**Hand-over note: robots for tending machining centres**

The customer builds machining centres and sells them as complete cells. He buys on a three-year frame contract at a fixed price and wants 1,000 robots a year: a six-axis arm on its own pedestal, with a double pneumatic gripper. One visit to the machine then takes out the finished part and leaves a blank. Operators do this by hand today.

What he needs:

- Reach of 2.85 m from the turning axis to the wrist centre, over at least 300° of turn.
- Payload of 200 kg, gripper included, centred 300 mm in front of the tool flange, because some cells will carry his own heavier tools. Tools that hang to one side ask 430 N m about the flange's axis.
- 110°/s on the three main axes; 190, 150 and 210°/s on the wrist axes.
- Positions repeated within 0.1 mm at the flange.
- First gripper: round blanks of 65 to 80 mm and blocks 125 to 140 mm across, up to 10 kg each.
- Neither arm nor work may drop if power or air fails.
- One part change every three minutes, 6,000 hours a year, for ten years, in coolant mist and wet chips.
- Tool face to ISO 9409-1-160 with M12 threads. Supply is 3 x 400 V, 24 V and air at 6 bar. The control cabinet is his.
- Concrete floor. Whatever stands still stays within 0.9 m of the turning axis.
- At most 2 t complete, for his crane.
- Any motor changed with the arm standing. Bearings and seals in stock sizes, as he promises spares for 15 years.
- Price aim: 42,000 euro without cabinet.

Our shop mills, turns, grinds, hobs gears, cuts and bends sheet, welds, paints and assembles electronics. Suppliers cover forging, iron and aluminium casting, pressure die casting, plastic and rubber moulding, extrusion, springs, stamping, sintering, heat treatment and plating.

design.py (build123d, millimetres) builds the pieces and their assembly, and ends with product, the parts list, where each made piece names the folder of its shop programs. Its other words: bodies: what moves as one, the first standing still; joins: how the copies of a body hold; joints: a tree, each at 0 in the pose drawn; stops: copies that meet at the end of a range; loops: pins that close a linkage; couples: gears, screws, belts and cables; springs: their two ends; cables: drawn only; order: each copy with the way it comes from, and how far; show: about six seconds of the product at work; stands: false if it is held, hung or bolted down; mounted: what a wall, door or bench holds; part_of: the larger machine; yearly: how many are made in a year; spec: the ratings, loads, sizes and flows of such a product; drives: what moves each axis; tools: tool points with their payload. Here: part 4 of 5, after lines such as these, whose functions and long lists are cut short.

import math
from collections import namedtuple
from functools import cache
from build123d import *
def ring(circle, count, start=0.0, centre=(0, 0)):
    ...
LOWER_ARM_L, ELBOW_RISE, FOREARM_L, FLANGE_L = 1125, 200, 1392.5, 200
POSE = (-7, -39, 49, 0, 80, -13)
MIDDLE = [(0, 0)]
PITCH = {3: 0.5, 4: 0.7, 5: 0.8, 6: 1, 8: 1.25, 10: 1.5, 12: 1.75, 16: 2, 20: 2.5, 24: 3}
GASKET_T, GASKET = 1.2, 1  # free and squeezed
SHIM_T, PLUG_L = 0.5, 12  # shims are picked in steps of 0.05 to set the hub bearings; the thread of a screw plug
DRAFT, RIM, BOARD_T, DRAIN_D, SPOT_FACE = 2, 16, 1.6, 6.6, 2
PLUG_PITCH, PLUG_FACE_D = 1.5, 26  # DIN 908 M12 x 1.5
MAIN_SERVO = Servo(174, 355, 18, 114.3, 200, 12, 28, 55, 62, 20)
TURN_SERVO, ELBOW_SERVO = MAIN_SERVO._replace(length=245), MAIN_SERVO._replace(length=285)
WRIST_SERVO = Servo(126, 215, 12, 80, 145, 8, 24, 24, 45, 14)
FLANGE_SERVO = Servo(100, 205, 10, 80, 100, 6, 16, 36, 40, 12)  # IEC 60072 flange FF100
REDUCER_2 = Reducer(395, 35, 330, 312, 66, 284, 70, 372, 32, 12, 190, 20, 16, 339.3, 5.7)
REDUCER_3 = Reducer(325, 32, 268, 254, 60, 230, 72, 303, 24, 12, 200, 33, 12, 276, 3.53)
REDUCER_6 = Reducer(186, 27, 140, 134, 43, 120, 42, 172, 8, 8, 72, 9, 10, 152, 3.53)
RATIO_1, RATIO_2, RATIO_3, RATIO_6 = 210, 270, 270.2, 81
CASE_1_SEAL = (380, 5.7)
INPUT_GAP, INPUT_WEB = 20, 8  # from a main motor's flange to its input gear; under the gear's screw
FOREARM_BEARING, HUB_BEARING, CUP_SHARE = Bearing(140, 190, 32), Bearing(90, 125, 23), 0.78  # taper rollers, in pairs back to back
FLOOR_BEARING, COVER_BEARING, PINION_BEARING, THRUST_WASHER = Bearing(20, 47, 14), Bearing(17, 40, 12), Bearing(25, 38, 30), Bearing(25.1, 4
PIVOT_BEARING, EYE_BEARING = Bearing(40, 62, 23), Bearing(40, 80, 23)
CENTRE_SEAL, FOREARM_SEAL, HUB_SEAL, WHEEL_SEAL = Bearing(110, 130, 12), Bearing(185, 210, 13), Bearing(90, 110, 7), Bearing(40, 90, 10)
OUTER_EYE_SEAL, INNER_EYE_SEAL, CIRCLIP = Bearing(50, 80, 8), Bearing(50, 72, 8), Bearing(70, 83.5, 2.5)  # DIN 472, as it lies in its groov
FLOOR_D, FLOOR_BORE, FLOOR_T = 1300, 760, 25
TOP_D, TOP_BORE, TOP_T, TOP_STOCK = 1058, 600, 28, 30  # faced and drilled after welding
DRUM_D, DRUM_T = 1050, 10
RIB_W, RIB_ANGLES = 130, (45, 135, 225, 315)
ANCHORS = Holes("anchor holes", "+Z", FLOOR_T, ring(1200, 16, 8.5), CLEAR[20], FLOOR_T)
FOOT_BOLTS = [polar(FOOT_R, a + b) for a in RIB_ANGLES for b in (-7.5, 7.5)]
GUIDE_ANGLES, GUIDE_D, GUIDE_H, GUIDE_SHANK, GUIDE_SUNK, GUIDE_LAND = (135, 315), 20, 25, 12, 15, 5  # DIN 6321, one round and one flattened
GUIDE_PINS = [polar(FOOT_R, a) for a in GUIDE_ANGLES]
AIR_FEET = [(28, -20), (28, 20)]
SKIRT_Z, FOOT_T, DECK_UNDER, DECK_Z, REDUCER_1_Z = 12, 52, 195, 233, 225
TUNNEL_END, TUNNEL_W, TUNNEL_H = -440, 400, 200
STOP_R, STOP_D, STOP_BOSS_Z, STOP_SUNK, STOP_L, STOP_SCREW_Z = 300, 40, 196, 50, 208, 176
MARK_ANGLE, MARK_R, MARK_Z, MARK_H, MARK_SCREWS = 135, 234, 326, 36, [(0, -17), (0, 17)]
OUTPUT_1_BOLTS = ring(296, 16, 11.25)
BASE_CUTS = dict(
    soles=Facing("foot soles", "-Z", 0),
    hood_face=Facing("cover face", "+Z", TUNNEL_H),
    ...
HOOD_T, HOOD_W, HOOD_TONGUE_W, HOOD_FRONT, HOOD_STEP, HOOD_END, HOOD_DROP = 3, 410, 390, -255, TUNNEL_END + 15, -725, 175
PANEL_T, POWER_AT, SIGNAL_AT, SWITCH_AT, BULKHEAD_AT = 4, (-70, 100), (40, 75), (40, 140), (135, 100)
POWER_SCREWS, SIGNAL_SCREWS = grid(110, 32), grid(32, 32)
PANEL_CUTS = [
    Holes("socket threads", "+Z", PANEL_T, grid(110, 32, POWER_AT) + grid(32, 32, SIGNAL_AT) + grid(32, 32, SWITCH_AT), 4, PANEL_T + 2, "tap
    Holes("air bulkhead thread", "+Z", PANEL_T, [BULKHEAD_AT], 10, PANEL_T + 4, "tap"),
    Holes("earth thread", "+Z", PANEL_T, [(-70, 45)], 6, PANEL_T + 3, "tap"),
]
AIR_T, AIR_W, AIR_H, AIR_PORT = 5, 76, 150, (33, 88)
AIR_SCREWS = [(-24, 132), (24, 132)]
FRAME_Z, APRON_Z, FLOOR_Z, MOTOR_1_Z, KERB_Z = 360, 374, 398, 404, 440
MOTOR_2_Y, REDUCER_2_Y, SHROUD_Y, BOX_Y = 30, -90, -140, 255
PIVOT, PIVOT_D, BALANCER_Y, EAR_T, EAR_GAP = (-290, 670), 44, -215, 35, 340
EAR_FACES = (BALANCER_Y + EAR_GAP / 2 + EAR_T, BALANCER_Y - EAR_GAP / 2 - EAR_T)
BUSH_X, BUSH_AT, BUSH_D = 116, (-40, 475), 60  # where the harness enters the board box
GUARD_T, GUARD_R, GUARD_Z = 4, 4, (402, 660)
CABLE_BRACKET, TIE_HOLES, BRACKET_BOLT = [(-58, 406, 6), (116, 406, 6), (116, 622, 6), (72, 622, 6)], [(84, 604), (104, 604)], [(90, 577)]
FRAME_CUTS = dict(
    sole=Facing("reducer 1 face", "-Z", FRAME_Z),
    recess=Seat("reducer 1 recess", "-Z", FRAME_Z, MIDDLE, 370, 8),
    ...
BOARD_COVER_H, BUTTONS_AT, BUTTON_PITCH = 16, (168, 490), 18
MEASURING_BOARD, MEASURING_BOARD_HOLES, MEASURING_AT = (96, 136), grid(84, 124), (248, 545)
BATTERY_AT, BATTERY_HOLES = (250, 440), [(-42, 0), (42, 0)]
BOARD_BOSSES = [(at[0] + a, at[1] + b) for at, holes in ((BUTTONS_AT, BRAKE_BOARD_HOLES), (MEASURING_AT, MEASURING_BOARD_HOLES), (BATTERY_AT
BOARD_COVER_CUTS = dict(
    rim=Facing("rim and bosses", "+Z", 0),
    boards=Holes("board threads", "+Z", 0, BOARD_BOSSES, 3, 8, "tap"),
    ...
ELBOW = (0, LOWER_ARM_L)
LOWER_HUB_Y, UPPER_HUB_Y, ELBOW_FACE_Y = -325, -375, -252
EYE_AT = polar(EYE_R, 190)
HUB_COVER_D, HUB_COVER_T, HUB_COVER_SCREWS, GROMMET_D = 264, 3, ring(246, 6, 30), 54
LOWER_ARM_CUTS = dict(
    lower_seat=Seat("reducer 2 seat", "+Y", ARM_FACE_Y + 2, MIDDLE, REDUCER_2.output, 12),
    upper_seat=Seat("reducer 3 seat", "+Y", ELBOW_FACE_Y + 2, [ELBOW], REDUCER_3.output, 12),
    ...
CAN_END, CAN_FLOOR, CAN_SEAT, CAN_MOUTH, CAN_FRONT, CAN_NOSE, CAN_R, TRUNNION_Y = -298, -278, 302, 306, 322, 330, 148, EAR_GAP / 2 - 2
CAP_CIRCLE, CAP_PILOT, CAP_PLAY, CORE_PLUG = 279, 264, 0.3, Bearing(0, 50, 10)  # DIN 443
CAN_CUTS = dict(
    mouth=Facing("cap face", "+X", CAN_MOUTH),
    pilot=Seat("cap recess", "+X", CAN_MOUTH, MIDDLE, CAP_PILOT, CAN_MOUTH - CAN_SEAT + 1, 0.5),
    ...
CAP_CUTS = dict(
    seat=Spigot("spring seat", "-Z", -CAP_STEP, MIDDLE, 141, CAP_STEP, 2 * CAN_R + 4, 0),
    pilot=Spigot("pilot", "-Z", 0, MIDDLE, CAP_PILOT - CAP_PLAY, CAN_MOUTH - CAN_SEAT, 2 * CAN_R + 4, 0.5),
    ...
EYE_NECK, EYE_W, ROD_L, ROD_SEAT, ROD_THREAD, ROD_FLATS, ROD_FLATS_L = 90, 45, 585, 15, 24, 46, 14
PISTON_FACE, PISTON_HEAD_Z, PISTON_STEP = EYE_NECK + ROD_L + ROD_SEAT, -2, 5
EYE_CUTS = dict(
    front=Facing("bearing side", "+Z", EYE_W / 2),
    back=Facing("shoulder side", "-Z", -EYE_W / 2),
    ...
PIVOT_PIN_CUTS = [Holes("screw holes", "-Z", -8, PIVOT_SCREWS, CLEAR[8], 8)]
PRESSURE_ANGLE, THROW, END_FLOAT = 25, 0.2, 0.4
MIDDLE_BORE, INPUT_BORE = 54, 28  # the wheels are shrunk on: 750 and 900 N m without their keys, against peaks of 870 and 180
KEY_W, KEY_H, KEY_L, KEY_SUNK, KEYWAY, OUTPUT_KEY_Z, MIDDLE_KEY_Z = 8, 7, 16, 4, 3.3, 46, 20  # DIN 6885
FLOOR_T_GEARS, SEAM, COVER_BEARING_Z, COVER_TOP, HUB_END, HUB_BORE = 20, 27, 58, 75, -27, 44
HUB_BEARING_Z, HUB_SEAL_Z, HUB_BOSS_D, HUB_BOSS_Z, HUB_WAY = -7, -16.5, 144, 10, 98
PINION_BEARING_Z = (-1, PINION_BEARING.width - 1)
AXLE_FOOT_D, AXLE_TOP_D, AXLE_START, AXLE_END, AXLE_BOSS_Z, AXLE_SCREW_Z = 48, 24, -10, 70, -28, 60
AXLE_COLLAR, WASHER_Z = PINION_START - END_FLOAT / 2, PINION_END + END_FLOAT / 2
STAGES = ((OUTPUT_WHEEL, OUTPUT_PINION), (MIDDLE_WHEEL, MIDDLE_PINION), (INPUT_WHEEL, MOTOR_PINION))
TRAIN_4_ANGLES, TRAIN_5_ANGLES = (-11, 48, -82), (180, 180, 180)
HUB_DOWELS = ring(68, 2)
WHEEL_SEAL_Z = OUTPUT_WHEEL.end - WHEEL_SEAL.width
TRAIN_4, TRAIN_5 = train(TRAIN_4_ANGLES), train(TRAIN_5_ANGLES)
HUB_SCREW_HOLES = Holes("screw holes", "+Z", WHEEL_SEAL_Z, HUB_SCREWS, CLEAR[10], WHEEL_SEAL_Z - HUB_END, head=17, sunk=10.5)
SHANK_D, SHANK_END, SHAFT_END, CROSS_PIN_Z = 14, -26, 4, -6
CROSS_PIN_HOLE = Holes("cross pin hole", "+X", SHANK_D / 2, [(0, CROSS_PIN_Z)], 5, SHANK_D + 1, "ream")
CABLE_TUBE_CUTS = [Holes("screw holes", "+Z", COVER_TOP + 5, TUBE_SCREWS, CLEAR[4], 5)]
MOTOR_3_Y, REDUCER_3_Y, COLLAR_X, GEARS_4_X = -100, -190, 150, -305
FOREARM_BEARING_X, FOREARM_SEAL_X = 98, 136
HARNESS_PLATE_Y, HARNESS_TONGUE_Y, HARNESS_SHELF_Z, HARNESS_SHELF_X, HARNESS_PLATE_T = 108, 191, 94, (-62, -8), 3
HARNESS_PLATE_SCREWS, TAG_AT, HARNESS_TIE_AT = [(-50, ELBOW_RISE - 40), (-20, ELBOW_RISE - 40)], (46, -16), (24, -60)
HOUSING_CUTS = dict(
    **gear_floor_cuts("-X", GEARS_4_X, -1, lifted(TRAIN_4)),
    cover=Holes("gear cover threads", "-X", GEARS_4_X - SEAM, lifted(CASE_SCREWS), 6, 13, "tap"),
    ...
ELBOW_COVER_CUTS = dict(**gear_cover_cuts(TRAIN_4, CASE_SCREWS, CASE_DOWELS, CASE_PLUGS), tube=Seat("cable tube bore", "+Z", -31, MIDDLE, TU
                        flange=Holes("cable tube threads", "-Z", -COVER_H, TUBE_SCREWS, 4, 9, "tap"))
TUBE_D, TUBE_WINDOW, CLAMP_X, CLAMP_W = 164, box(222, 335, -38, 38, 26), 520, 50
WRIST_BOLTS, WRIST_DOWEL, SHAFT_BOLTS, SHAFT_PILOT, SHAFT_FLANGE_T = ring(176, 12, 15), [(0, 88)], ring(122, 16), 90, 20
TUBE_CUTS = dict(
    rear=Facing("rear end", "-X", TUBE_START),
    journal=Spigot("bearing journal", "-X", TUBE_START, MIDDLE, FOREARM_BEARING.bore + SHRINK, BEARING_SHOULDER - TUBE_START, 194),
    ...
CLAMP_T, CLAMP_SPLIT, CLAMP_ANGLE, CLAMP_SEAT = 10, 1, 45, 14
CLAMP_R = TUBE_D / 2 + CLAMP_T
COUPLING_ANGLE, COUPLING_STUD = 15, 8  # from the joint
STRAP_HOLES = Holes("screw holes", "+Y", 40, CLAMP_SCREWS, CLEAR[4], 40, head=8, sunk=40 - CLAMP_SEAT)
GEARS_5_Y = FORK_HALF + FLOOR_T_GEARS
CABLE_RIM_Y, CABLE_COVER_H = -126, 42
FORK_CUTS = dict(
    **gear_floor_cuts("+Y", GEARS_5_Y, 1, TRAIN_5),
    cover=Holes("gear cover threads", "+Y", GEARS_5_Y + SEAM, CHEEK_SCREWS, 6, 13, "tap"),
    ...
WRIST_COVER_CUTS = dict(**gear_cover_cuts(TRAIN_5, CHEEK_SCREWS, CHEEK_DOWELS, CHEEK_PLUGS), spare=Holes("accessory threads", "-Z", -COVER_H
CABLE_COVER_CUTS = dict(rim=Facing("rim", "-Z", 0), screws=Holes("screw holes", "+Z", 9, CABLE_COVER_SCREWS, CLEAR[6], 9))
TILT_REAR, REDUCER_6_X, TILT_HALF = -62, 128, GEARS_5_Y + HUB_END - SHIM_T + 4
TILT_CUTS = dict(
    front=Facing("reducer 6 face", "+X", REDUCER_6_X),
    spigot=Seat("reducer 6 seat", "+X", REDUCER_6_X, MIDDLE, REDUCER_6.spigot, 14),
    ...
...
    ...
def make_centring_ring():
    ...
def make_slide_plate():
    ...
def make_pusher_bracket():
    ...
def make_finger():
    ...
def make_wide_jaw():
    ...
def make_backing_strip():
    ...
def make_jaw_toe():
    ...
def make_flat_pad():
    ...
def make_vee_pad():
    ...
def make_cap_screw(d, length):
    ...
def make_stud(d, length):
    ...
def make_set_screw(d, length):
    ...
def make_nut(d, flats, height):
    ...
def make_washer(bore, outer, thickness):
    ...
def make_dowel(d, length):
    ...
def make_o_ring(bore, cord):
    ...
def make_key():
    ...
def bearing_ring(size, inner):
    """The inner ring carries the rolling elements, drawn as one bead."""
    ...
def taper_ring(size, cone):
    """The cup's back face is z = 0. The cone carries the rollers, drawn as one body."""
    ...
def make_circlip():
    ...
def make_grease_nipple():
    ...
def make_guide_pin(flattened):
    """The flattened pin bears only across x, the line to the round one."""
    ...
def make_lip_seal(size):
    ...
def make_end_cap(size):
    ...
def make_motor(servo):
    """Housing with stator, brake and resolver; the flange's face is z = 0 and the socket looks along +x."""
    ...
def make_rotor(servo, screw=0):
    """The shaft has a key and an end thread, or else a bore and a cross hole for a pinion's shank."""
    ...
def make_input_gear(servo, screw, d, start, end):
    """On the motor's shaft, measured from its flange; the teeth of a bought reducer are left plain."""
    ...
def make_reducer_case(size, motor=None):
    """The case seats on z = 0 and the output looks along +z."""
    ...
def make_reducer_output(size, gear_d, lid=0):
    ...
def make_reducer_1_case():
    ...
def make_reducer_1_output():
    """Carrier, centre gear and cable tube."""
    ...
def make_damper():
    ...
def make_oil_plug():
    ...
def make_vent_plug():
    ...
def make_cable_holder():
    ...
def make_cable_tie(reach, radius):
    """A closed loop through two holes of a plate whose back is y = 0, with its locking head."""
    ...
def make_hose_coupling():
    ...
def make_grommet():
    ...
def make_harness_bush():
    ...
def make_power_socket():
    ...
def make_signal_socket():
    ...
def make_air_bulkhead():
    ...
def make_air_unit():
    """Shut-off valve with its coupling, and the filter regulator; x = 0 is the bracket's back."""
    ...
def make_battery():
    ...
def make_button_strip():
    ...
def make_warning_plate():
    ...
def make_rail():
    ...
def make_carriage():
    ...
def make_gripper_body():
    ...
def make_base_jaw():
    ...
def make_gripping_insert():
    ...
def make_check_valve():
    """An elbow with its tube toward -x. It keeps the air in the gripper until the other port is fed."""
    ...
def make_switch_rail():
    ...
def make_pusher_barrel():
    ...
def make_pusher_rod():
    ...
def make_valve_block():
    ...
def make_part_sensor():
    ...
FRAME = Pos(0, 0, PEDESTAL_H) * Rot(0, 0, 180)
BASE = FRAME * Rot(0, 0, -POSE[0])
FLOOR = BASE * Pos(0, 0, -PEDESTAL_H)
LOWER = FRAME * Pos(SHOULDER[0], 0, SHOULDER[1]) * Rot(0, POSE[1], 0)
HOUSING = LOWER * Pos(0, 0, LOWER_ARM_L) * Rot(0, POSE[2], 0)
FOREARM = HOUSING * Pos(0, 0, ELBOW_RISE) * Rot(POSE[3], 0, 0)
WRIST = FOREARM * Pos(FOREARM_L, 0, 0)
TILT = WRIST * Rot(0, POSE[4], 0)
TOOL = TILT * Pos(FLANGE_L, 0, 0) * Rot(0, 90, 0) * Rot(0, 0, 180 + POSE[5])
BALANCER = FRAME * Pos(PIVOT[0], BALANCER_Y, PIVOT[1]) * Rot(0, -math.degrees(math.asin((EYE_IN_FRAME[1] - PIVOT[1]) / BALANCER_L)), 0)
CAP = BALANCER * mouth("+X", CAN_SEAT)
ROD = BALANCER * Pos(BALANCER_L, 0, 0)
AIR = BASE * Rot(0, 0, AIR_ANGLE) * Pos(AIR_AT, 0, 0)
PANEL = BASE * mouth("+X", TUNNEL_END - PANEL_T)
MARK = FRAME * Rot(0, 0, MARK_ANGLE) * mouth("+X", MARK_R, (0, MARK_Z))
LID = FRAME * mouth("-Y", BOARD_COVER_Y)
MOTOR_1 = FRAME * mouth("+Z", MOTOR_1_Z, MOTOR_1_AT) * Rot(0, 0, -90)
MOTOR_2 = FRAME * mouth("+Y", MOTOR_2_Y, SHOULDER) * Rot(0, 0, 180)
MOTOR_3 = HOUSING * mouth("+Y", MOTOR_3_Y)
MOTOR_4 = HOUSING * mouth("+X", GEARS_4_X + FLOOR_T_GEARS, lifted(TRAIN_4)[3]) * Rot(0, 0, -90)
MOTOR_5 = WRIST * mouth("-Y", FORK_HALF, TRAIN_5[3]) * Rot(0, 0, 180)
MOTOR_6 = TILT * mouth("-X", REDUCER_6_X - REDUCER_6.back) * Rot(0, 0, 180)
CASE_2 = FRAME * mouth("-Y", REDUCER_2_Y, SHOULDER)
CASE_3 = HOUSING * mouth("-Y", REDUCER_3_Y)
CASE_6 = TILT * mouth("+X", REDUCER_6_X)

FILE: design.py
GEARS_4 = FOREARM * mouth("-X", GEARS_4_X)
GEARS_5 = WRIST * mouth("+Y", GEARS_5_Y)
COVER_4 = FOREARM * mouth("+X", GEARS_4_X - SEAM)
COVER_5 = WRIST * mouth("-Y", GEARS_5_Y + SEAM)
CABLE_SIDE = WRIST * mouth("-Y", CABLE_RIM_Y - GASKET)
FAR_HUB = TILT * mouth("-Y", -GEARS_5_Y)
HUB_COVERS = [LOWER * mouth("-Y", LOWER_HUB_Y + 3), LOWER * mouth("-Y", UPPER_HUB_Y + 3, ELBOW)]
PIVOTS = [FRAME * mouth("-Y", EAR_FACES[0], PIVOT), FRAME * mouth("+Y", EAR_FACES[1], PIVOT)]
SADDLE, STRAP = (FOREARM * mouth("-X", CLAMP_X + CLAMP_W) * Rot(0, 0, turn - CLAMP_ANGLE - COUPLING_ANGLE) for turn in (0, 180))
COUPLING = FOREARM * Rot(-CLAMP_ANGLE, 0, 0) * Pos(CLAMP_X + CLAMP_W / 2, 0, CLAMP_R)
STATIONS = [TOOL * Pos(GRIPPER_X, y, 0) for y in ROWS]
JAWS = [station * Rot(0, 0, turn) for station in STATIONS for turn in (0, 180)]
BACKINGS, TOES = [jaw * mouth("+X", FINGER_BACK) for jaw in JAWS[:2]], [jaw * Pos(0, 0, FINGER_END) for jaw in JAWS[2:]]
GRIPPERS = JAWS[::3]  # their ports look outward
CHECK_VALVES = [gripper * mouth("-Y", -GRIPPER_HALF, (x, PORT_Z)) * Rot(0, 0, turn) for gripper, turn in zip(GRIPPERS, (0, 180)) for x in GRIPPER_PORTS]
ROD_EYE = ROD * mouth("-Y", 0)
BRACKET_FACE = FRAME * mouth("+Y", BOX_Y + GUARD_T + AIR_T, *BRACKET_BOLT)
PUSHERS = [TOOL * mouth("+X", BRACKET_X, (y, PUSHER_Z)) for y in ROWS]
WARNINGS = [HOUSING * mouth("+X", 124, (-66, 70)), HOUSING * mouth("+X", -288, (180, 305)), CABLE_SIDE * Pos(TRAIN_5[3][0], 0, CABLE_COVER_H), TILT * mouth("+Z", 150, (22.5, 0)) * Rot(0, 0, 90)]  # beside motors 3 to 6


def meshed(box_frame, centres, turn):
    """The four shafts of a gearbox, each turned so that its pinion meshes with the wheel before it."""
    centres, shafts = [(a, -b) for a, b in centres], [box_frame * Rot(0, 0, turn)]
    for (wheel, pinion), here, there in zip(STAGES, centres, centres[1:]):
        line = math.degrees(math.atan2(there[1] - here[1], there[0] - here[0]))
        turn = line + 180 + (line - turn) * wheel.teeth / pinion.teeth + 180 / pinion.teeth
        shafts.append(box_frame * Pos(*there) * Rot(0, 0, turn))
    return shafts


WHEELS, OUTPUT_SHAFTS, MIDDLE_SHAFTS, MOTOR_SHAFTS = zip(meshed(GEARS_4, TRAIN_4, 0), meshed(GEARS_5, TRAIN_5, POSE[4]))
AXLES = [frame * Rot(0, 0, -angles[0]) * Pos(math.hypot(*centres[1]), -THROW) for frame, angles, centres in ((GEARS_4, TRAIN_4_ANGLES, TRAIN_4), (GEARS_5, TRAIN_5_ANGLES, TRAIN_5))]
HUBS = [GEARS_4, GEARS_5, FAR_HUB]


def into(frame, cut, lift=0.0):
    """A place in the mouth of each hole."""
    return [frame * mouth(cut.way, cut.level, point) * Pos(0, 0, lift - cut.sunk) for point in cut.points]


def spread(frames, points, z=0.0):
    return [frame * Pos(*point, z) for frame in frames for point in points]


def motor_screws(frame, servo):
    return spread([frame], ring(servo.circle, 4, 45), servo.flange)


POWER_SOCKET, SIGNAL_SOCKET, SWITCH_SOCKET = (PANEL * mouth("-Z", 0, point) for point in (POWER_AT, SIGNAL_AT, SWITCH_AT))
DAMPERS = into(LOWER, LOWER_ARM_CUTS["shoulder_dampers"]) + into(LOWER, LOWER_ARM_CUTS["elbow_dampers"]) + into(WRIST, FORK_CUTS["dampers"])
Screws = namedtuple("Screws", "d length bodies places")
SCREWS = {  # class 12.9 on reducers, hubs, balancer and flanges, else 8.8; all that move with the robot are set in thread locker
    "Foot screw": Screws(24, 100, ["base"], spread([BASE], FOOT_BOLTS, FOOT_T - SPOT_FACE + 4)),
    "Base cover screw": Screws(6, 12, ["base"], into(BASE, BASE_CUTS["hood"], GASKET + HOOD_T)),
    "Connector plate screw": Screws(6, 16, ["base"], into(BASE, BASE_CUTS["panel"], PANEL_T)),
    "Socket screw": Screws(4, 10, ["base"], spread([POWER_SOCKET], POWER_SCREWS, 5) + spread([SIGNAL_SOCKET, SWITCH_SOCKET], SIGNAL_SCREWS, 5)),
    "Earth screw": Screws(6, 10, ["base", "lower arm"], [PANEL * mouth("-Z", 0, PANEL_CUTS[2].points[0]), *into(LOWER, LOWER_ARM_CUTS["earth"])]),
    "Air bracket screw": Screws(6, 12, ["base"], spread([AIR], AIR_FEET, AIR_T)),
    "Air unit screw": Screws(6, 12, ["base"], [AIR * mouth("-X", 0, point) for point in AIR_SCREWS]),
    "Stop pin screw": Screws(12, 35, ["base"], into(BASE, BASE_CUTS["keeper"])),
    "Axis 1 output screw": Screws(16, 50, ["base"], into(BASE, BASE_CUTS["output"])),
    "Axis 1 case screw": Screws(12, 60, ["frame"], into(FRAME, FRAME_CUTS["case_1"], 40)),
    "Stop block screw": Screws(12, 60, ["frame"], into(FRAME, FRAME_CUTS["block"], STOP_BLOCK_H - 13)),
    "Zero mark screw": Screws(6, 30, ["frame"], into(MARK, MARK_CUTS[0])),
    "Axis 1 motor screw": Screws(12, 35, ["frame"], motor_screws(MOTOR_1, TURN_SERVO)),
    "Axis 2 motor screw": Screws(12, 35, ["frame"], motor_screws(MOTOR_2, MAIN_SERVO)),
    "Input gear screw": Screws(8, 25, ["rotor 1", "rotor 2", "rotor 3"], [motor * mouth("-Z", -MAIN_SERVO.reach - INPUT_WEB) for motor in (MOTOR_1, MOTOR_2, MOTOR_3)]),
    "Axis 6 gear screw": Screws(5, 20, ["rotor 6"], [MOTOR_6 * mouth("-Z", -FLANGE_SERVO.reach - INPUT_WEB)]),
    "Axis 2 case screw": Screws(12, 60, ["frame"], into(FRAME, FRAME_CUTS["case_2"], REDUCER_2.flange)),
    "Guard screw": Screws(6, 20, ["frame"], into(FRAME, FRAME_CUTS["guard"], GUARD_T + AIR_T)),
    "Guard bolt": Screws(6, 16, ["frame"], [BRACKET_FACE]),
    "Board cover screw": Screws(6, 20, ["frame"], into(LID, BOARD_COVER_CUTS["screws"])),
    "Board screw": Screws(3, 8, ["frame"], spread([LID], BOARD_BOSSES, BOARD_T)),
    "Pivot screw": Screws(8, 20, ["frame"], into(PIVOTS[0], PIVOT_PIN_CUTS[0]) + into(PIVOTS[1], PIVOT_PIN_CUTS[0])),
    "Axis 2 output screw": Screws(16, 50, ["lower arm"], into(LOWER, LOWER_ARM_CUTS["lower_screws"])),
    "Axis 3 output screw": Screws(12, 50, ["lower arm"], into(LOWER, LOWER_ARM_CUTS["upper_screws"])),
    "Hub cover screw": Screws(6, 12, ["lower arm"], spread(HUB_COVERS, HUB_COVER_SCREWS, HUB_COVER_T)),
    "Damper screw": Screws(10, 30, ["lower arm", "lower arm", "forearm"], spread(DAMPERS, MIDDLE, 14)),
    "Balancer cap screw": Screws(8, 25, ["balancer"], into(CAP, CAP_CUTS["screws"])),
    "Sleeve screw": Screws(8, 25, ["balancer"], into(CAP, CAP_CUTS["threads"], 12)),
    "Piston screw": Screws(ROD_THREAD, 60, ["balancer rod"], [ROD * mouth("-X", PISTON_HEAD_Z - PISTON_FACE)]),
    "Axis 3 case screw": Screws(12, 60, ["arm housing"], into(HOUSING, HOUSING_CUTS["case"], REDUCER_3.flange)),
    "Axis 3 motor screw": Screws(12, 30, ["arm housing"], motor_screws(MOTOR_3, MAIN_SERVO)),
    "Axis 4 motor screw": Screws(8, 20, ["arm housing"], motor_screws(MOTOR_4, WRIST_SERVO)),
    "Elbow cover screw": Screws(6, 25, ["arm housing"], into(COVER_4, ELBOW_COVER_CUTS["screws"])),
    "Cable tube screw": Screws(4, 12, ["arm housing"], into(GEARS_4, CABLE_TUBE_CUTS[0])),
    "Harness plate screw": Screws(6, 12, ["arm housing"], into(HOUSING, HOUSING_CUTS["plate"], HARNESS_PLATE_T)),
    "Axle screw": Screws(8, 80, ["arm housing", "forearm"], spread(AXLES, MIDDLE, AXLE_SCREW_Z)),
    "Forearm shaft screw": Screws(10, 40, ["forearm"], into(FOREARM, TUBE_CUTS["shaft"], SHAFT_FLANGE_T)),
    "Wheel screw": Screws(10, 60, ["forearm", "tilt"], into(WHEELS[0], HUB_SCREW_HOLES) + into(WHEELS[1], HUB_SCREW_HOLES)),
    "Wrist screw": Screws(12, 50, ["forearm"], into(WRIST, FORK_CUTS["forearm"], 25)),
    "Axis 5 motor screw": Screws(8, 20, ["forearm"], motor_screws(MOTOR_5, WRIST_SERVO)),
    "Wrist cover screw": Screws(6, 25, ["forearm"], into(COVER_5, WRIST_COVER_CUTS["screws"])),
    "Cable cover screw": Screws(6, 20, ["forearm"], into(CABLE_SIDE, CABLE_COVER_CUTS["screws"])),
    "Clamp screw": Screws(4, 25, ["forearm"], into(STRAP, STRAP_HOLES)),
    "Trunnion screw": Screws(10, 60, ["tilt"], into(FAR_HUB, HUB_SCREW_HOLES)),
    "Axis 6 case screw": Screws(8, 40, ["tilt"], into(TILT, TILT_CUTS["case"], REDUCER_6.flange)),
    "Axis 6 motor screw": Screws(6, 20, ["tilt"], motor_screws(MOTOR_6, FLANGE_SERVO)),
    "Motor cover screw": Screws(6, 20, ["tilt"], into(TILT * mouth("-X", TILT_REAR), MOTOR_COVER_CUTS["screws"])),
    "Tool disc screw": Screws(10, 30, ["tool"], into(TOOL, DISC_CUTS[0])),
    "Gripper plate screw": Screws(12, 35, ["tool"], spread([TOOL], TOOL_HOLES[1::2], PLATE_T)),
    "Rail screw": Screws(6, 25, ["tool"], spread([TOOL], PLATE_CUTS["rails"].points, PLATE_T + 13)),
    "Bracket screw": Screws(8, 20, ["tool"], into(TOOL, PLATE_CUTS["brackets"])),
    "Pusher screw": Screws(6, 20, ["tool"], spread(PUSHERS, PUSHER_SCREWS, 26)),
    "Valve screw": Screws(6, 25, ["tool"], spread([TOOL], PLATE_CUTS["valves"].points, PLATE_T + 14)),
    "Switch rail screw": Screws(6, 40, ["tool"], spread([TOOL], PLATE_CUTS["switches"].points, PLATE_T + SWITCH_RAIL_H)),
    "Carriage screw": Screws(6, 16, ["slide 1", "slide 2"], spread(STATIONS, CARRIAGE_SCREWS, SLIDE_Z + 9)),
    "Gripper screw": Screws(8, 50, ["slide 1", "slide 2"], spread(STATIONS, GRIPPER_SCREWS, SLIDE_Z + SLIDE_T + 36)),
    "Finger screw": Screws(8, 25, ["jaw 1", "jaw 2", "jaw 3", "jaw 4"], spread(JAWS, JAW_SCREWS, JAW_SCREW_HOLES.level - JAW_SCREW_HOLES.sunk)),
    "Pad screw": Screws(6, 40, ["jaw 1", "jaw 2"], [place for strip in BACKINGS for place in into(strip, BACKING_CUTS[0])]),
    "Vee pad screw": Screws(8, 40, ["jaw 3", "jaw 4"], [jaw * mouth("+X", FINGER_BACK, (0, VEE_Z)) for jaw in JAWS[2:]]),
    "Toe screw": Screws(6, 30, ["jaw 3", "jaw 4"], [place for toe in TOES for place in into(toe, TOE_CUTS[0])]),
}
PLUGS = [FRAME * Rot(0, 0, PLUG_1_ANGLE) * mouth("+X", MARK_R, (0, PLUG_1_Z)), *into(FRAME, FRAME_CUTS["filler"]), *into(HOUSING, HOUSING_CUTS["drain"]),
         *into(COVER_4, ELBOW_COVER_CUTS["plugs"]), *into(COVER_5, WRIST_COVER_CUTS["plugs"])]
HOLDERS = [into(BASE, BASE_CUTS["eye"])[0] * Rot(0, 0, 135), into(FRAME, FRAME_CUTS["holder"])[0] * Rot(0, 0, -45), into(HOUSING, HOUSING_CUTS["pads"])[2] * Rot(0, 0, 90),
           into(LOWER, LOWER_ARM_CUTS["holder"])[0] * Rot(0, 0, -90), *into(BASE, BASE_CUTS["holders"])]


def at(places, piece):
    return [place * piece for place in places]


def screws(name):
    return at(SCREWS[name].places, make_cap_screw(SCREWS[name].d, SCREWS[name].length))


def o_rings(faces, bore, cord):
    return at(spread(faces, MIDDLE, 0.4 * cord), make_o_ring(bore, cord))


if __name__ == "__main__":
    wrist_motors = [MOTOR_4, MOTOR_5]
    pivot_bearings = [BALANCER * mouth(way, side * (TRUNNION_Y - PIVOT_BEARING.width)) for way, side in (("+Y", 1), ("-Y", -1))]
    forearm_bearing, eye_sides = FOREARM * mouth("+X", FOREARM_BEARING_X), [ROD_EYE, ROD * mouth("+Y", 0)]
    pinion_bearings = [axle * Pos(0, THROW, z) for axle in AXLES for z in PINION_BEARING_Z]
    assembly = Compound(children=[
        FLOOR * make_floor_flange(),  # Floor flange-1
        *at([FLOOR * Pos(0, 0, FLOOR_T) * Rot(0, 0, a) for a in (-33, 147)], make_drum_half()),  # Drum half
        *at([FLOOR * Rot(0, 0, a) * mouth("-Y", DRUM_T / 2, (DRUM_D / 2 - DRUM_T - 0.1, FLOOR_T)) for a in RIB_ANGLES], make_pedestal_rib()),  # Pedestal rib
        BASE * Pos(0, 0, -TOP_T) * make_top_plate(),  # Top plate-1
        *at(into(FLOOR, ANCHORS, 45), make_stud(20, 70)),  # Anchor stud
        *at(into(FLOOR, ANCHORS), make_washer(21, 37, 3)),  # Anchor washer
        *at(into(FLOOR, ANCHORS, 3), make_nut(20, 30, 18)),  # Anchor nut
        BASE * Pos(*GUIDE_PINS[0]) * make_guide_pin(False),  # Guide pin-1
        BASE * Pos(*GUIDE_PINS[1]) * Rot(0, 0, GUIDE_ANGLES[1]) * make_guide_pin(True),  # Flattened guide pin-1
        AIR * Rot(90, 0, 0) * make_air_bracket(),  # Air bracket-1
        AIR * make_air_unit(),  # Air unit-1
        BASE * make_base(),  # Base-1
        *at(spread([BASE], FOOT_BOLTS, FOOT_T - SPOT_FACE), make_washer(25, 44, 4)),  # Foot washer
        BASE * Pos(0, 0, TUNNEL_H) * make_base_gasket(),  # Base gasket-1
        BASE * mouth("+X", 0, (0, TUNNEL_H + GASKET)) * make_base_cover(),  # Base cover-1
        PANEL * make_connector_plate(),  # Connector plate-1
        POWER_SOCKET * make_power_socket(),  # Power socket-1
        SIGNAL_SOCKET * make_signal_socket(),  # Signal socket-1
        SWITCH_SOCKET * make_signal_socket(),  # Pressure switch socket-1
        PANEL * mouth("-Z", 0, BULKHEAD_AT) * make_air_bulkhead(),  # Air bulkhead-1
        *at(into(PANEL, PANEL_CUTS[1]), make_nut(10, 16, 8.4)),  # Bulkhead nut
        *at(into(PANEL, PANEL_CUTS[2]), make_nut(6, 10, 5.2)),  # Earth nut
        BASE * Pos(STOP_R, 0, STOP_BOSS_Z - STOP_SUNK) * make_stop_pin(),  # Stop pin-1
        BASE * Pos(0, 0, FRAME_Z) * make_reducer_1_output(),  # Axis 1 reducer output-1
        FRAME * Pos(0, 0, FRAME_Z) * make_reducer_1_case(),  # Axis 1 reducer case-1
        MOTOR_1 * make_input_gear(TURN_SERVO, 8, 40, INPUT_GAP, 72),  # Axis 1 input gear-1
        *o_rings([FRAME * mouth("-Z", FRAME_Z)], *CASE_1_SEAL),  # Axis 1 case seal
        FRAME * mouth("-Z", FRAME_Z + 8 + CENTRE_SEAL.width) * make_lip_seal(CENTRE_SEAL),  # Centre seal-1
        FRAME * make_frame(),  # Frame-1
        FRAME * mouth("-Z", APRON_Z, (-STOP_R, 0)) * make_stop_block(),  # Stop block-1
        *at(into(FRAME, FRAME_CUTS["dowels"], -15), make_dowel(10, 40)),  # Stop block dowel
        MARK * make_zero_mark_block(),  # Zero mark block-1
        FRAME * make_frame_guard(),  # Frame guard-1
        FRAME * mouth("-X", BUSH_X, BUSH_AT) * make_harness_bush(),  # Harness bush-1
        FRAME * mouth("-Y", BOX_Y + GUARD_T + AIR_T) * make_cable_bracket(),  # Cable bracket-1
        MOTOR_1 * make_motor(TURN_SERVO),  # Turntable motor-1
        MOTOR_1 * make_rotor(TURN_SERVO, 8),  # Turntable rotor-1
        MOTOR_2 * make_motor(MAIN_SERVO),  # Main motor-1
        MOTOR_2 * make_rotor(MAIN_SERVO, 8),  # Main rotor-1
        MOTOR_3 * make_motor(ELBOW_SERVO),  # Elbow motor-1
        MOTOR_3 * make_rotor(ELBOW_SERVO, 8),  # Elbow rotor-1
        *o_rings([MOTOR_1, MOTOR_2, MOTOR_3], MAIN_SERVO.pilot + 3, 3),  # Main motor seal
        LID * make_board_gasket(),  # Board gasket-1
        LID * make_board_cover(),  # Board cover-1
        LID * Pos(*MEASURING_AT) * make_measuring_board(),  # Measuring board-1
        LID * mouth("-Z", BOARD_T, BUTTONS_AT) * make_brake_board(),  # Brake board-1
        LID * Pos(*BATTERY_AT) * make_battery(),  # Battery-1
        LID * Pos(*BUTTONS_AT, -BOARD_COVER_H) * make_button_strip(),  # Button strip-1
        CASE_2 * make_reducer_case(REDUCER_2),  # Axis 2 reducer case-1
        CASE_2 * Rot(0, 0, -POSE[1]) * make_reducer_output(REDUCER_2, 50),  # Axis 2 reducer output-1
        MOTOR_2 * make_input_gear(MAIN_SERVO, 8, 50, INPUT_GAP, 170),  # Axis 2 input gear-1
        *o_rings([CASE_2], REDUCER_2.ring, REDUCER_2.cord),  # Axis 2 case seal
        LOWER * make_lower_arm(),  # Lower arm-1
        *at(HUB_COVERS, make_hub_cover()),  # Hub cover
        LOWER * harness_exit() * make_grommet(),  # Grommet-1
        *at(DAMPERS, make_damper()),  # Damper
        BALANCER * make_balancer_housing(),  # Balancer housing-1
        CAP * make_balancer_cap(),  # Balancer cap-1
        BALANCER * mouth("+X", CAN_END) * make_end_cap(CORE_PLUG),  # Core plug-1
        *at(into(BALANCER, CAN_CUTS["jacks"], -2), make_set_screw(16, 16)),  # Jack hole screw
        BALANCER * mouth("+X", CAN_NOSE) * make_guide_sleeve(),  # Guide sleeve-1

        BALANCER * mouth("-X", CAN_SEAT) * make_outer_spring(),  # Outer spring-1
        BALANCER * mouth("-X", CAN_SEAT) * make_inner_spring(),  # Inner spring-1
        *at(pivot_bearings, bearing_ring(PIVOT_BEARING, False)),  # Pivot bearing outer ring
        *at(pivot_bearings, bearing_ring(PIVOT_BEARING, True)),  # Pivot bearing inner ring
        *at(PIVOTS, make_pivot_pin()),  # Pivot pin
        ROD * mouth("+X", -EYE_NECK - ROD_L) * make_balancer_rod(),  # Balancer rod-1
        ROD * mouth("+X", -PISTON_FACE) * make_piston(),  # Piston-1
        ROD * mouth("+X", 30 - EYE_NECK) * make_stud(ROD_THREAD, 70),  # Eye stud-1
        ROD_EYE * make_rod_eye(),  # Rod eye-1
        ROD_EYE * Pos(0, 0, -EYE_BEARING.width / 2) * bearing_ring(EYE_BEARING, False),  # Eye bearing outer ring-1
        ROD_EYE * Pos(0, 0, -EYE_BEARING.width / 2) * bearing_ring(EYE_BEARING, True),  # Eye bearing inner ring-1
        ROD_EYE * Pos(0, 0, EYE_BEARING.width / 2) * make_circlip(),  # Eye circlip-1
        eye_sides[0] * mouth("-Z", EYE_W / 2) * make_lip_seal(OUTER_EYE_SEAL),  # Outer eye seal-1
        eye_sides[1] * mouth("-Z", EYE_W / 2) * make_lip_seal(INNER_EYE_SEAL),  # Inner eye seal-1
        *at(into(ROD_EYE, EYE_CUTS["nipple"]), make_grease_nipple()),  # Grease nipple
        *at(eye_sides, make_eye_spacer()),  # Eye spacer
        LOWER * mouth("+Y", LOWER_ARM_CUTS["pin"].level, EYE_AT) * make_eye_pin(),  # Eye pin-1
        *at(into(LOWER, LOWER_ARM_CUTS["keeper"], -2), make_set_screw(10, 25)),  # Eye pin keeper
        CASE_3 * make_reducer_case(REDUCER_3),  # Axis 3 reducer case-1
        CASE_3 * Rot(0, 0, POSE[2]) * make_reducer_output(REDUCER_3, 50),  # Axis 3 reducer output-1
        MOTOR_3 * make_input_gear(ELBOW_SERVO, 8, 50, INPUT_GAP, 142),  # Axis 3 input gear-1
        *o_rings([CASE_3], REDUCER_3.ring, REDUCER_3.cord),  # Axis 3 case seal
        HOUSING * make_arm_housing(),  # Arm housing-1
        HOUSING * make_harness_plate(),  # Harness plate-1
        COVER_4 * make_elbow_cover(),  # Elbow cover-1
        GEARS_4 * make_cable_tube(),  # Cable tube-1
        HOUSING * mouth("-Y", TAG_Y, TAG_AT) * Rot(0, 0, 224) * make_service_tag(),  # Service tag-1
        HOUSING * Pos(TAG_AT[0], HARNESS_TONGUE_Y, TAG_AT[1]) * make_cable_tie(68, 15),  # Tag tie-1
        HOUSING * Pos(HARNESS_TIE_AT[0], HARNESS_TONGUE_Y, HARNESS_TIE_AT[1]) * make_cable_tie(46, 21),  # Harness tie-1
        *at(into(HOUSING, HOUSING_CUTS["dowels"], -12) + into(WRIST, FORK_CUTS["dowels"], -12), make_dowel(8, 24)),  # Cover dowel
        *at(wrist_motors, make_motor(WRIST_SERVO)),  # Wrist motor
        *at([shaft * mouth("-Z", -FLOOR_T_GEARS) for shaft in MOTOR_SHAFTS], make_rotor(WRIST_SERVO)),  # Wrist rotor
        *at([shaft * mouth("+X", -WRIST_SERVO.shaft / 2, (0, CROSS_PIN_Z)) for shaft in MOTOR_SHAFTS], make_dowel(CROSS_PIN_HOLE.d, WRIST_SERVO.shaft)),  # Cross pin
        *at(into(HOUSING, HOUSING_CUTS["motor_4"]) + into(WRIST, FORK_CUTS["motor"]), make_set_screw(8, 8)),  # Sealing screw
        *o_rings(wrist_motors, WRIST_SERVO.pilot + 3, 3),  # Wrist motor seal
        *at(MOTOR_SHAFTS, make_motor_pinion()),  # Motor pinion
        *at(MIDDLE_SHAFTS, make_input_wheel()),  # Input wheel
        *at(MIDDLE_SHAFTS, make_middle_pinion()),  # Middle pinion
        *at(OUTPUT_SHAFTS, make_middle_wheel()),  # Middle wheel
        *at(OUTPUT_SHAFTS, make_output_pinion()),  # Output pinion
        *at(WHEELS, make_output_wheel()),  # Output wheel
        *at(spread(OUTPUT_SHAFTS, [(MIDDLE_BORE / 2, 0)], OUTPUT_KEY_Z) + spread(MIDDLE_SHAFTS, [(INPUT_BORE / 2, 0)], MIDDLE_KEY_Z), make_key()),  # Key
        *at(AXLES, make_eccentric_axle()),  # Eccentric axle
        *at(pinion_bearings, bearing_ring(PINION_BEARING, False)),  # Pinion bearing outer ring
        *at(pinion_bearings, bearing_ring(PINION_BEARING, True)),  # Pinion bearing inner ring
        *at(spread(AXLES, [(0, THROW)], WASHER_Z), make_washer(*THRUST_WASHER)),  # Thrust washer
        *at(spread(MIDDLE_SHAFTS, MIDDLE, -FLOOR_BEARING.width), bearing_ring(FLOOR_BEARING, False)),  # Floor bearing outer ring
        *at(spread(MIDDLE_SHAFTS, MIDDLE, -FLOOR_BEARING.width), bearing_ring(FLOOR_BEARING, True)),  # Floor bearing inner ring
        *at(spread(MIDDLE_SHAFTS, MIDDLE, COVER_BEARING_Z), bearing_ring(COVER_BEARING, False)),  # Cover bearing outer ring
        *at(spread(MIDDLE_SHAFTS, MIDDLE, COVER_BEARING_Z), bearing_ring(COVER_BEARING, True)),  # Cover bearing inner ring
        WHEELS[0] * Pos(0, 0, WHEEL_SEAL_Z) * make_lip_seal(WHEEL_SEAL),  # Wheel seal-1
        WHEELS[1] * Pos(0, 0, WHEEL_SEAL_Z) * make_end_cap(WHEEL_SEAL),  # Wheel cap-1
        *at(spread([*WHEELS, FAR_HUB], MIDDLE, HUB_END - SHIM_T), make_hub_shim()),  # Hub shim
        *at(spread(HUBS, MIDDLE, HUB_BEARING_Z), taper_ring(HUB_BEARING, False)),  # Hub bearing outer ring
        *at(spread(HUBS, MIDDLE, HUB_BEARING_Z), taper_ring(HUB_BEARING, True)),  # Hub bearing inner ring
        *at(spread(HUBS, MIDDLE, HUB_SEAL_Z), make_lip_seal(HUB_SEAL)),  # Hub seal
        *at(spread(WHEELS, HUB_DOWELS, HUB_END - 9) + into(WRIST, FORK_CUTS["dowel"], -11), make_dowel(8, 20)),  # Hub dowel
        forearm_bearing * taper_ring(FOREARM_BEARING, False),  # Forearm bearing outer ring-1
        forearm_bearing * taper_ring(FOREARM_BEARING, True),  # Forearm bearing inner ring-1
        FOREARM * mouth("-X", FOREARM_SEAL_X + FOREARM_SEAL.width) * make_lip_seal(FOREARM_SEAL),  # Forearm seal-1
        FOREARM * make_forearm_shaft(),  # Forearm shaft-1
        FOREARM * make_forearm_tube(),  # Forearm tube-1
        SADDLE * make_clamp_saddle(),  # Clamp saddle-1
        STRAP * make_clamp_strap(),  # Clamp strap-1
        WRIST * make_wrist_fork(),  # Wrist fork-1
        COVER_5 * make_wrist_cover(),  # Wrist cover-1
        CABLE_SIDE * Pos(0, 0, -GASKET) * make_cable_gasket(),  # Cable gasket-1
        CABLE_SIDE * make_cable_cover(),  # Cable cover-1
        TILT * make_tilt_housing(),  # Tilt housing-1
        FAR_HUB * make_trunnion(),  # Trunnion-1
        TILT * mouth("-X", TILT_REAR) * make_motor_cover(),  # Motor cover-1
        MOTOR_6 * make_motor(FLANGE_SERVO),  # Flange motor-1
        MOTOR_6 * make_rotor(FLANGE_SERVO, 5),  # Flange rotor-1
        *o_rings([MOTOR_6], FLANGE_SERVO.pilot + 3, 3),  # Flange motor seal
        CASE_6 * make_reducer_case(REDUCER_6, FLANGE_SERVO),  # Axis 6 reducer case-1
        TOOL * Pos(0, 0, REDUCER_6_X - FLANGE_L) * make_reducer_output(REDUCER_6, 28, 14),  # Axis 6 reducer output-1
        MOTOR_6 * make_input_gear(FLANGE_SERVO, 5, 28, 10, 72),  # Axis 6 input gear-1
        *o_rings([CASE_6], REDUCER_6.ring, REDUCER_6.cord),  # Axis 6 case seal
        TOOL * make_tool_disc(),  # Tool disc-1
        *at(PLUGS, make_oil_plug()),  # Oil plug
        *at(into(FRAME, FRAME_CUTS["oil"]) + into(FRAME, FRAME_CUTS["sump"]) + into(HOUSING, HOUSING_CUTS["filler"]), make_oil_plug()),  # Painted oil plug
        *at(into(FRAME, FRAME_CUTS["breather"]) + into(LID, BOARD_COVER_CUTS["plug"]), make_vent_plug()),  # Vent plug
        *at(HOLDERS, make_cable_holder()),  # Cable holder
        COUPLING * make_hose_coupling(),  # Hose coupling-1
        *at(WARNINGS, make_warning_plate()),  # Warning plate
        TOOL * make_centring_ring(),  # Centring ring-1
        TOOL * Pos(*TOOL_HOLES[0], -12) * make_dowel(12, 24),  # Tool dowel-1
        TOOL * make_gripper_plate(),  # Gripper plate-1
        *at([TOOL * Pos(0, y, PLATE_T) for y in ROWS], make_rail()),  # Guide rail
        *at(spread(STATIONS, MIDDLE, PLATE_T), make_carriage()),  # Guide carriage
        *at(spread(STATIONS, MIDDLE, SLIDE_Z), make_slide_plate()),  # Slide plate
        *at(PUSHERS, make_pusher_bracket()),  # Pusher bracket
        *at(PUSHERS, make_pusher_barrel()),  # Pusher barrel
        *at(PUSHERS, make_pusher_rod()),  # Pusher rod
        *at(GRIPPERS, make_gripper_body()),  # Gripper body
        *at(CHECK_VALVES, make_check_valve()),  # Check valve
        *at(JAWS, make_base_jaw()),  # Base jaw
        *at([jaw * Rot(90, 0, 0) for jaw in JAWS[:2]], make_wide_jaw()),  # Wide jaw
        *at([jaw * mouth("+X", WIDE_JAW_FACE - PAD_T) for jaw in JAWS[:2]], make_flat_pad()),  # Flat pad
        *at(BACKINGS, make_backing_strip()),  # Backing strip
        *at([jaw * Rot(90, 0, 0) for jaw in JAWS[2:]], make_finger()),  # Finger
        *at(TOES, make_jaw_toe()),  # Jaw toe
        *at([place for toe in TOES for place in into(toe, TOE_CUTS[1])], make_gripping_insert()),  # Gripping insert
        *at([jaw * Rot(90, 0, 0) for jaw in JAWS[2:]], make_vee_pad()),  # Vee pad
        TOOL * Pos(*VALVES_AT, PLATE_T) * make_valve_block(),  # Valve block-1
        TOOL * Pos(*SENSOR_AT, PLATE_T) * make_part_sensor(),  # Part sensor-1
        TOOL * Pos(0, -SWITCH_RAIL_Y, PLATE_T) * make_switch_rail(),  # Switch rail-1
        *screws("Foot screw"),  # Foot screw
        *screws("Base cover screw"),  # Base cover screw
        *screws("Connector plate screw"),  # Connector plate screw
        *screws("Socket screw"),  # Socket screw
        *screws("Earth screw"),  # Earth screw
        *screws("Air bracket screw"),  # Air bracket screw
        *screws("Air unit screw"),  # Air unit screw
        *screws("Stop pin screw"),  # Stop pin screw
        *screws("Axis 1 output screw"),  # Axis 1 output screw
        *screws("Axis 1 case screw"),  # Axis 1 case screw
        *screws("Stop block screw"),  # Stop block screw
        *screws("Zero mark screw"),  # Zero mark screw
        *screws("Axis 1 motor screw"),  # Axis 1 motor screw
        *screws("Axis 2 motor screw"),  # Axis 2 motor screw
        *screws("Axis 2 case screw"),  # Axis 2 case screw
        *screws("Input gear screw"),  # Input gear screw
        *screws("Axis 6 gear screw"),  # Axis 6 gear screw
        *screws("Guard screw"),  # Guard screw
        *screws("Guard bolt"),  # Guard bolt
        BRACKET_FACE * mouth("-Z", -GUARD_T - AIR_T) * make_nut(6, 10, 5.2),  # Guard nut-1
        *screws("Board cover screw"),  # Board cover screw
        *screws("Board screw"),  # Board screw
        *screws("Pivot screw"),  # Pivot screw
        *screws("Axis 2 output screw"),  # Axis 2 output screw
        *screws("Axis 3 output screw"),  # Axis 3 output screw
        *screws("Hub cover screw"),  # Hub cover screw
        *screws("Damper screw"),  # Damper screw
        *screws("Balancer cap screw"),  # Balancer cap screw
        *screws("Sleeve screw"),  # Sleeve screw
        *screws("Piston screw"),  # Piston screw
        *screws("Axis 3 case screw"),  # Axis 3 case screw
        *screws("Axis 3 motor screw"),  # Axis 3 motor screw
        *screws("Axis 4 motor screw"),  # Axis 4 motor screw
        *screws("Elbow cover screw"),  # Elbow cover screw
        *screws("Cable tube screw"),  # Cable tube screw
        *screws("Harness plate screw"),  # Harness plate screw
        *screws("Axle screw"),  # Axle screw
        *screws("Forearm shaft screw"),  # Forearm shaft screw
        *screws("Wheel screw"),  # Wheel screw
        *screws("Wrist screw"),  # Wrist screw
        *screws("Axis 5 motor screw"),  # Axis 5 motor screw
        *screws("Wrist cover screw"),  # Wrist cover screw
        *screws("Cable cover screw"),  # Cable cover screw
        *screws("Clamp screw"),  # Clamp screw
        *screws("Trunnion screw"),  # Trunnion screw
        *screws("Axis 6 case screw"),  # Axis 6 case screw
        *screws("Axis 6 motor screw"),  # Axis 6 motor screw
        *screws("Motor cover screw"),  # Motor cover screw
        *screws("Tool disc screw"),  # Tool disc screw
        *screws("Gripper plate screw"),  # Gripper plate screw
        *screws("Rail screw"),  # Rail screw
        *screws("Bracket screw"),  # Bracket screw
        *screws("Pusher screw"),  # Pusher screw
        *screws("Valve screw"),  # Valve screw
        *screws("Switch rail screw"),  # Switch rail screw
        *screws("Carriage screw"),  # Carriage screw
        *screws("Gripper screw"),  # Gripper screw
        *screws("Finger screw"),  # Finger screw
        *screws("Pad screw"),  # Pad screw
        *screws("Vee pad screw"),  # Vee pad screw
        *screws("Toe screw"),  # Toe screw
    ])


# ================================================================ product
IRON, ALLOY, MILD, SHEET, C45, GEAR_STEEL = "ductile iron", "aluminium A356", "mild steel S235", "steel DC01", "steel C45", "case-hardening steel 16MnCr5"
WROUGHT, NBR = "aluminium 6061-T6", "rubber NBR"
WHITE, GREY, BLACK = "#eeeef2 paint", "#d9dadc paint", "#1b1b1d paint"
MADE = {
    (MILD, GREY): ["Floor flange", "Drum half", "Pedestal rib", "Top plate"],
    (IRON, WHITE): ["Base", "Frame", "Lower arm", "Balancer housing", "Balancer cap", "Rod eye", "Arm housing", "Forearm tube", "Wrist fork", "Tilt housing"],
    (IRON, "cast iron"): ["Forearm shaft"],
    (ALLOY, WHITE): ["Board cover", "Elbow cover", "Wrist cover", "Cable cover", "Motor cover"],
    (MILD, WHITE): ["Frame guard", "Cable bracket"],
    (MILD, BLACK): ["Air bracket"],
    (MILD, "zinc steel"): ["Base cover", "Connector plate", "Harness plate"],
    (SHEET, WHITE): ["Hub cover"],
    (SHEET, "steel"): ["Hub shim"],
    ("alloy steel 42CrMo4", WHITE): ["Stop pin"],  # 355 MPa at the rated torque of axis 1; a run past the controller's limit bends it, and it is then changed
    ("alloy steel 42CrMo4", "steel"): ["Eccentric axle"],
    (C45, WHITE): ["Stop block"],
    (C45, "steel"): ["Piston", "Pivot pin", "Eye pin", "Eye spacer", "Trunnion", "Tool disc", "Centring ring"],
    (C45, "chrome"): ["Balancer rod", "Cable tube"],
    (C45, "blackened steel"): ["Jaw toe", "Zero mark block"],
    (GEAR_STEEL, "steel"): ["Motor pinion", "Input wheel", "Middle pinion", "Middle wheel", "Output pinion", "Output wheel"],
    ("spring steel", "blackened steel"): ["Outer spring", "Inner spring"],
    ("phosphor bronze", "bronze"): ["Guide sleeve"],
    (NBR, "black rubber"): ["Base gasket", "Board gasket", "Cable gasket"],
    ("FR4", "green plastic"): ["Measuring board", "Brake board"],
    ("PET", "white plastic"): ["Service tag"],
    (WROUGHT, BLACK): ["Gripper plate", "Slide plate", "Pusher bracket", "Finger"],
    (WROUGHT, "aluminium"): ["Flat pad", "Wide jaw", "Backing strip"],
    (C45, "zinc steel"): ["Vee pad"],
    ("structural steel S355", WHITE): ["Clamp saddle", "Clamp strap"],
}


def thread(male, d, start, end, pitch=0):
    return {"male": male, "d": d, "pitch": pitch or PITCH[d], "from": list(start), "to": list(end)}


def tapped(points, d, start, end, frame=Pos(), pitch=0):
    return [thread(False, d, spot(frame, *point, start), spot(frame, *point, end), pitch) for point in points]


def stud_end(d, start, end, pitch=0):
    return [thread(True, d, (0, 0, start), (0, 0, end), pitch)]


def spot(frame, *point):
    return [round(v, 4) for v in (frame * Pos(*point or (0, 0, 0))).position]


def heading(frame, *way):
    return [round(v, 7) for v in ((frame * Pos(*way or (0, 0, 1))).position - frame.position).normalized()]


def bought(name, finish, grams, threads=(), material="steel"):
    return {"bought": name, "finish": finish, "material": material, "grams": grams, "threads": list(threads)}


def servo_pieces(title, name, housing, rotor, servo=None, screw=0):
    return {f"{title} motor": bought(name, WHITE, housing), f"{title} rotor": bought(name, "steel", rotor, tapped(MIDDLE, screw, -servo.reach, 24 - servo.reach) if screw else ())}


def reducer_pieces(axis, name, grams, case_threads, output_threads):
    return {f"Axis {axis} reducer case": bought(name, WHITE, grams[0], case_threads), f"Axis {axis} reducer output": bought(name, WHITE, grams[1], output_threads), f"Axis {axis} input gear": bought(name, "steel", grams[2])}


def output_threads(size):
    return tapped(ring(size.out_circle, size.out_count), size.out_bolt, size.front, size.front - 26)


def bearing_pieces(title, name, grams, outer=0.5):
    return {f"{title} bearing {side} ring": bought(name, "steel", round(grams * part)) for side, part in (("outer", outer), ("inner", 1 - outer))}


GUIDE, GRIPPER, PUSHER = "linear ball guide size 25, 280 long", "pneumatic parallel gripper, two cylinders coupled by rack and pinion, 6 bar, 750 N and 23 mm a jaw", "flanged pneumatic cylinder 40 x 20, 6 bar"
PIECES = {
    **{name: {"folder": name.lower().replace(" ", "_"), "material": material, "finish": finish} for (material, finish), names in MADE.items() for name in names},
    **{name: {"bought": f"ISO4762 M{size.d}x{size.length}", "finish": "zinc steel" if name.startswith(("Axis", "Guard", "Board")) else "blackened steel"} for name, size in SCREWS.items()},
    "Foot screw": bought("socket cap screw M24x100 class 8.8", "blackened steel", 490, stud_end(24, -40, -100)),
    "Foot washer": {"bought": "ISO7089 M24", "finish": "blackened steel"},
    "Anchor stud": {**bought("bonded anchor M20 class 8.8, set 170 deep in the concrete", "steel", 170, stud_end(20, 0, -70)), "hosted": True},
    "Anchor washer": {"bought": "ISO7089 M20"}, "Anchor nut": {"bought": "ISO4032 M20"},
    # tightened to 200 kN, so that the threads feel a fifth of the balancer's swing: 7 MPa either way
    "Eye stud": bought("stud DIN 976 M24x70 class 10.9", "blackened steel", 210, stud_end(ROD_THREAD, 0, -70)),
    "Piston screw": bought("socket cap screw M24x60 class 12.9", "blackened steel", 350, stud_end(ROD_THREAD, -9, -60)),
    "Jack hole screw": {"bought": "ISO4026 M16x16"}, "Guard nut": {"bought": "ISO4032 M6"},
    "Core plug": bought("sealing cap DIN 443 50", "zinc steel", 55),
    "Eye circlip": bought("circlip DIN 472 80x2.5", "blackened steel", 22, material="spring steel"),
    "Grease nipple": bought("grease nipple DIN 71412 A M6", "zinc steel", 3, stud_end(6, 0, -5)),
    "Thrust washer": bought("hardened thrust washer AS2542, 25x42x1", "steel", 7),
    "Eye pin keeper": {"bought": "ISO4026 M10x25"}, "Bulkhead nut": {"bought": "ISO4032 M10"}, "Earth nut": {"bought": "ISO4032 M6"},
    "Sealing screw": {"bought": "ISO4026 M8x8"},  # set in sealant, they shut the wrist motors' threads off from the oil
    "Cross pin": {"bought": "ISO2338 5x24"},
    "Guide pin": bought("locating pin DIN 6321 B 20x25", "steel", 75), "Flattened guide pin": bought("flattened locating pin DIN 6321 C 20x25", "steel", 55),
    "Cover dowel": bought("hardened dowel pin ISO 8734 8x24", "steel", 9), "Stop block dowel": bought("hardened dowel pin ISO 8734 10x40", "steel", 24),
    "Hub dowel": {"bought": "ISO2338 8x20"}, "Tool dowel": {"bought": "ISO2338 12x24"},
    "Key": bought("parallel key DIN 6885 A 8x7x16", "steel", 6),
    **servo_pieces("Main", "AC servo motor 400 V 5.5 kW, 28 N m, peak 75 N m, up to 5000 rpm, with resolver, PTC and 24 V brake", 20000, 7000, MAIN_SERVO, 8),
    **servo_pieces("Turntable", "AC servo motor 400 V 4.5 kW, 26 N m, peak 56 N m, up to 4000 rpm, with resolver, PTC and 24 V brake", 17500, 6000, TURN_SERVO, 8),
    **servo_pieces("Elbow", "AC servo motor 400 V 5 kW, 26 N m, peak 68 N m, up to 5000 rpm, with resolver, PTC and 24 V brake", 18500, 6500, ELBOW_SERVO, 8),
    **servo_pieces("Wrist", "AC servo motor 400 V 3 kW, 14.3 N m, peak 32 N m, up to 3000 rpm, with resolver, PTC and 24 V brake", 9000, 3000),
    **servo_pieces("Flange", "AC servo motor 400 V 2 kW, 7 N m, peak 21 N m, up to 3000 rpm, with resolver, PTC and 24 V brake", 7000, 2000, FLANGE_SERVO, 5),
    **reducer_pieces(1, f"hollow cycloidal reducer {RATIO_1}:1 with main bearings, 4900 N m", (37000, 54800, 200),
                     tapped(MARK_SCREWS, 6, 0, -12, Rot(0, 0, MARK_ANGLE) * mouth("+X", MARK_R, (0, MARK_Z - FRAME_Z))) + tapped(MIDDLE, 12, 0, -PLUG_L - 4, Rot(0, 0, PLUG_1_ANGLE) * mouth("+X", MARK_R, (0, PLUG_1_Z - FRAME_Z)), PLUG_PITCH),
                     tapped(OUTPUT_1_BOLTS, 16, REDUCER_1_Z - FRAME_Z, REDUCER_1_Z - FRAME_Z + 26)),
    **reducer_pieces(2, f"cycloidal reducer {RATIO_2}:1 with main bearings, 7000 N m", (22000, 54000, 2000), [], output_threads(REDUCER_2)),
    **reducer_pieces(3, f"cycloidal reducer {RATIO_3}:1 with main bearings, 4900 N m", (14500, 39800, 1700), [], output_threads(REDUCER_3)),
    **reducer_pieces(6, f"sealed, oil-filled cycloidal reducer {RATIO_6}:1 with main bearings and motor flange, 600 N m", (4500, 5500, 250), tapped(ring(FLANGE_SERVO.circle, 4, 45), 6, -REDUCER_6.back, 12 - REDUCER_6.back), output_threads(REDUCER_6)),
    **bearing_pieces("Forearm", "taper roller bearing 32928, 140x190x32", 2500, 0.3),
    **bearing_pieces("Hub", "taper roller bearing 32918, 90x125x23", 830, 0.3),  # 95 kN dynamic, against 24 kN at the rated torque
    **bearing_pieces("Pinion", "needle roller bearing NKI 25/30 C4, 25x38x30", 120),
    **bearing_pieces("Floor", "cylindrical roller bearing NJ204 C3, 20x47x14", 110),
    **bearing_pieces("Cover", "cylindrical roller bearing NJ203 C3, 17x40x12", 70),
    **bearing_pieces("Pivot", "sealed needle roller bearing NA4908 2RS C4, 40x62x23", 250),
    **bearing_pieces("Eye", "greased spherical roller bearing 22208 C4, 40x80x23", 520),
    **{f"{title} seal": bought("radial shaft seal {}x{}x{}".format(*size), "black rubber", grams, material=NBR) for title, size, grams in (
        ("Centre", CENTRE_SEAL, 70), ("Forearm", FOREARM_SEAL, 170), ("Hub", HUB_SEAL, 40), ("Wheel", WHEEL_SEAL, 65), ("Outer eye", OUTER_EYE_SEAL, 40), ("Inner eye", INNER_EYE_SEAL, 30))},
    "Wheel cap": bought("gearbox end cap seal 90x10", "black rubber", 70, material=NBR),
    **{f"{title} seal": {"bought": f"ORING {bore:g}x{cord:g}", "material": NBR} for title, bore, cord in (
        ("Axis 1 case", *CASE_1_SEAL), ("Axis 2 case", *REDUCER_2[-2:]), ("Axis 3 case", *REDUCER_3[-2:]), ("Axis 6 case", *REDUCER_6[-2:]),
        ("Main motor", MAIN_SERVO.pilot + 3, 3), ("Wrist motor", WRIST_SERVO.pilot + 3, 3), ("Flange motor", FLANGE_SERVO.pilot + 3, 3))},
    "Damper": bought("polyurethane end stop damper 44x42 with steel insert", "black rubber", 120),
    "Grommet": bought("cable grommet 54x44", "black rubber", 18, material=NBR),
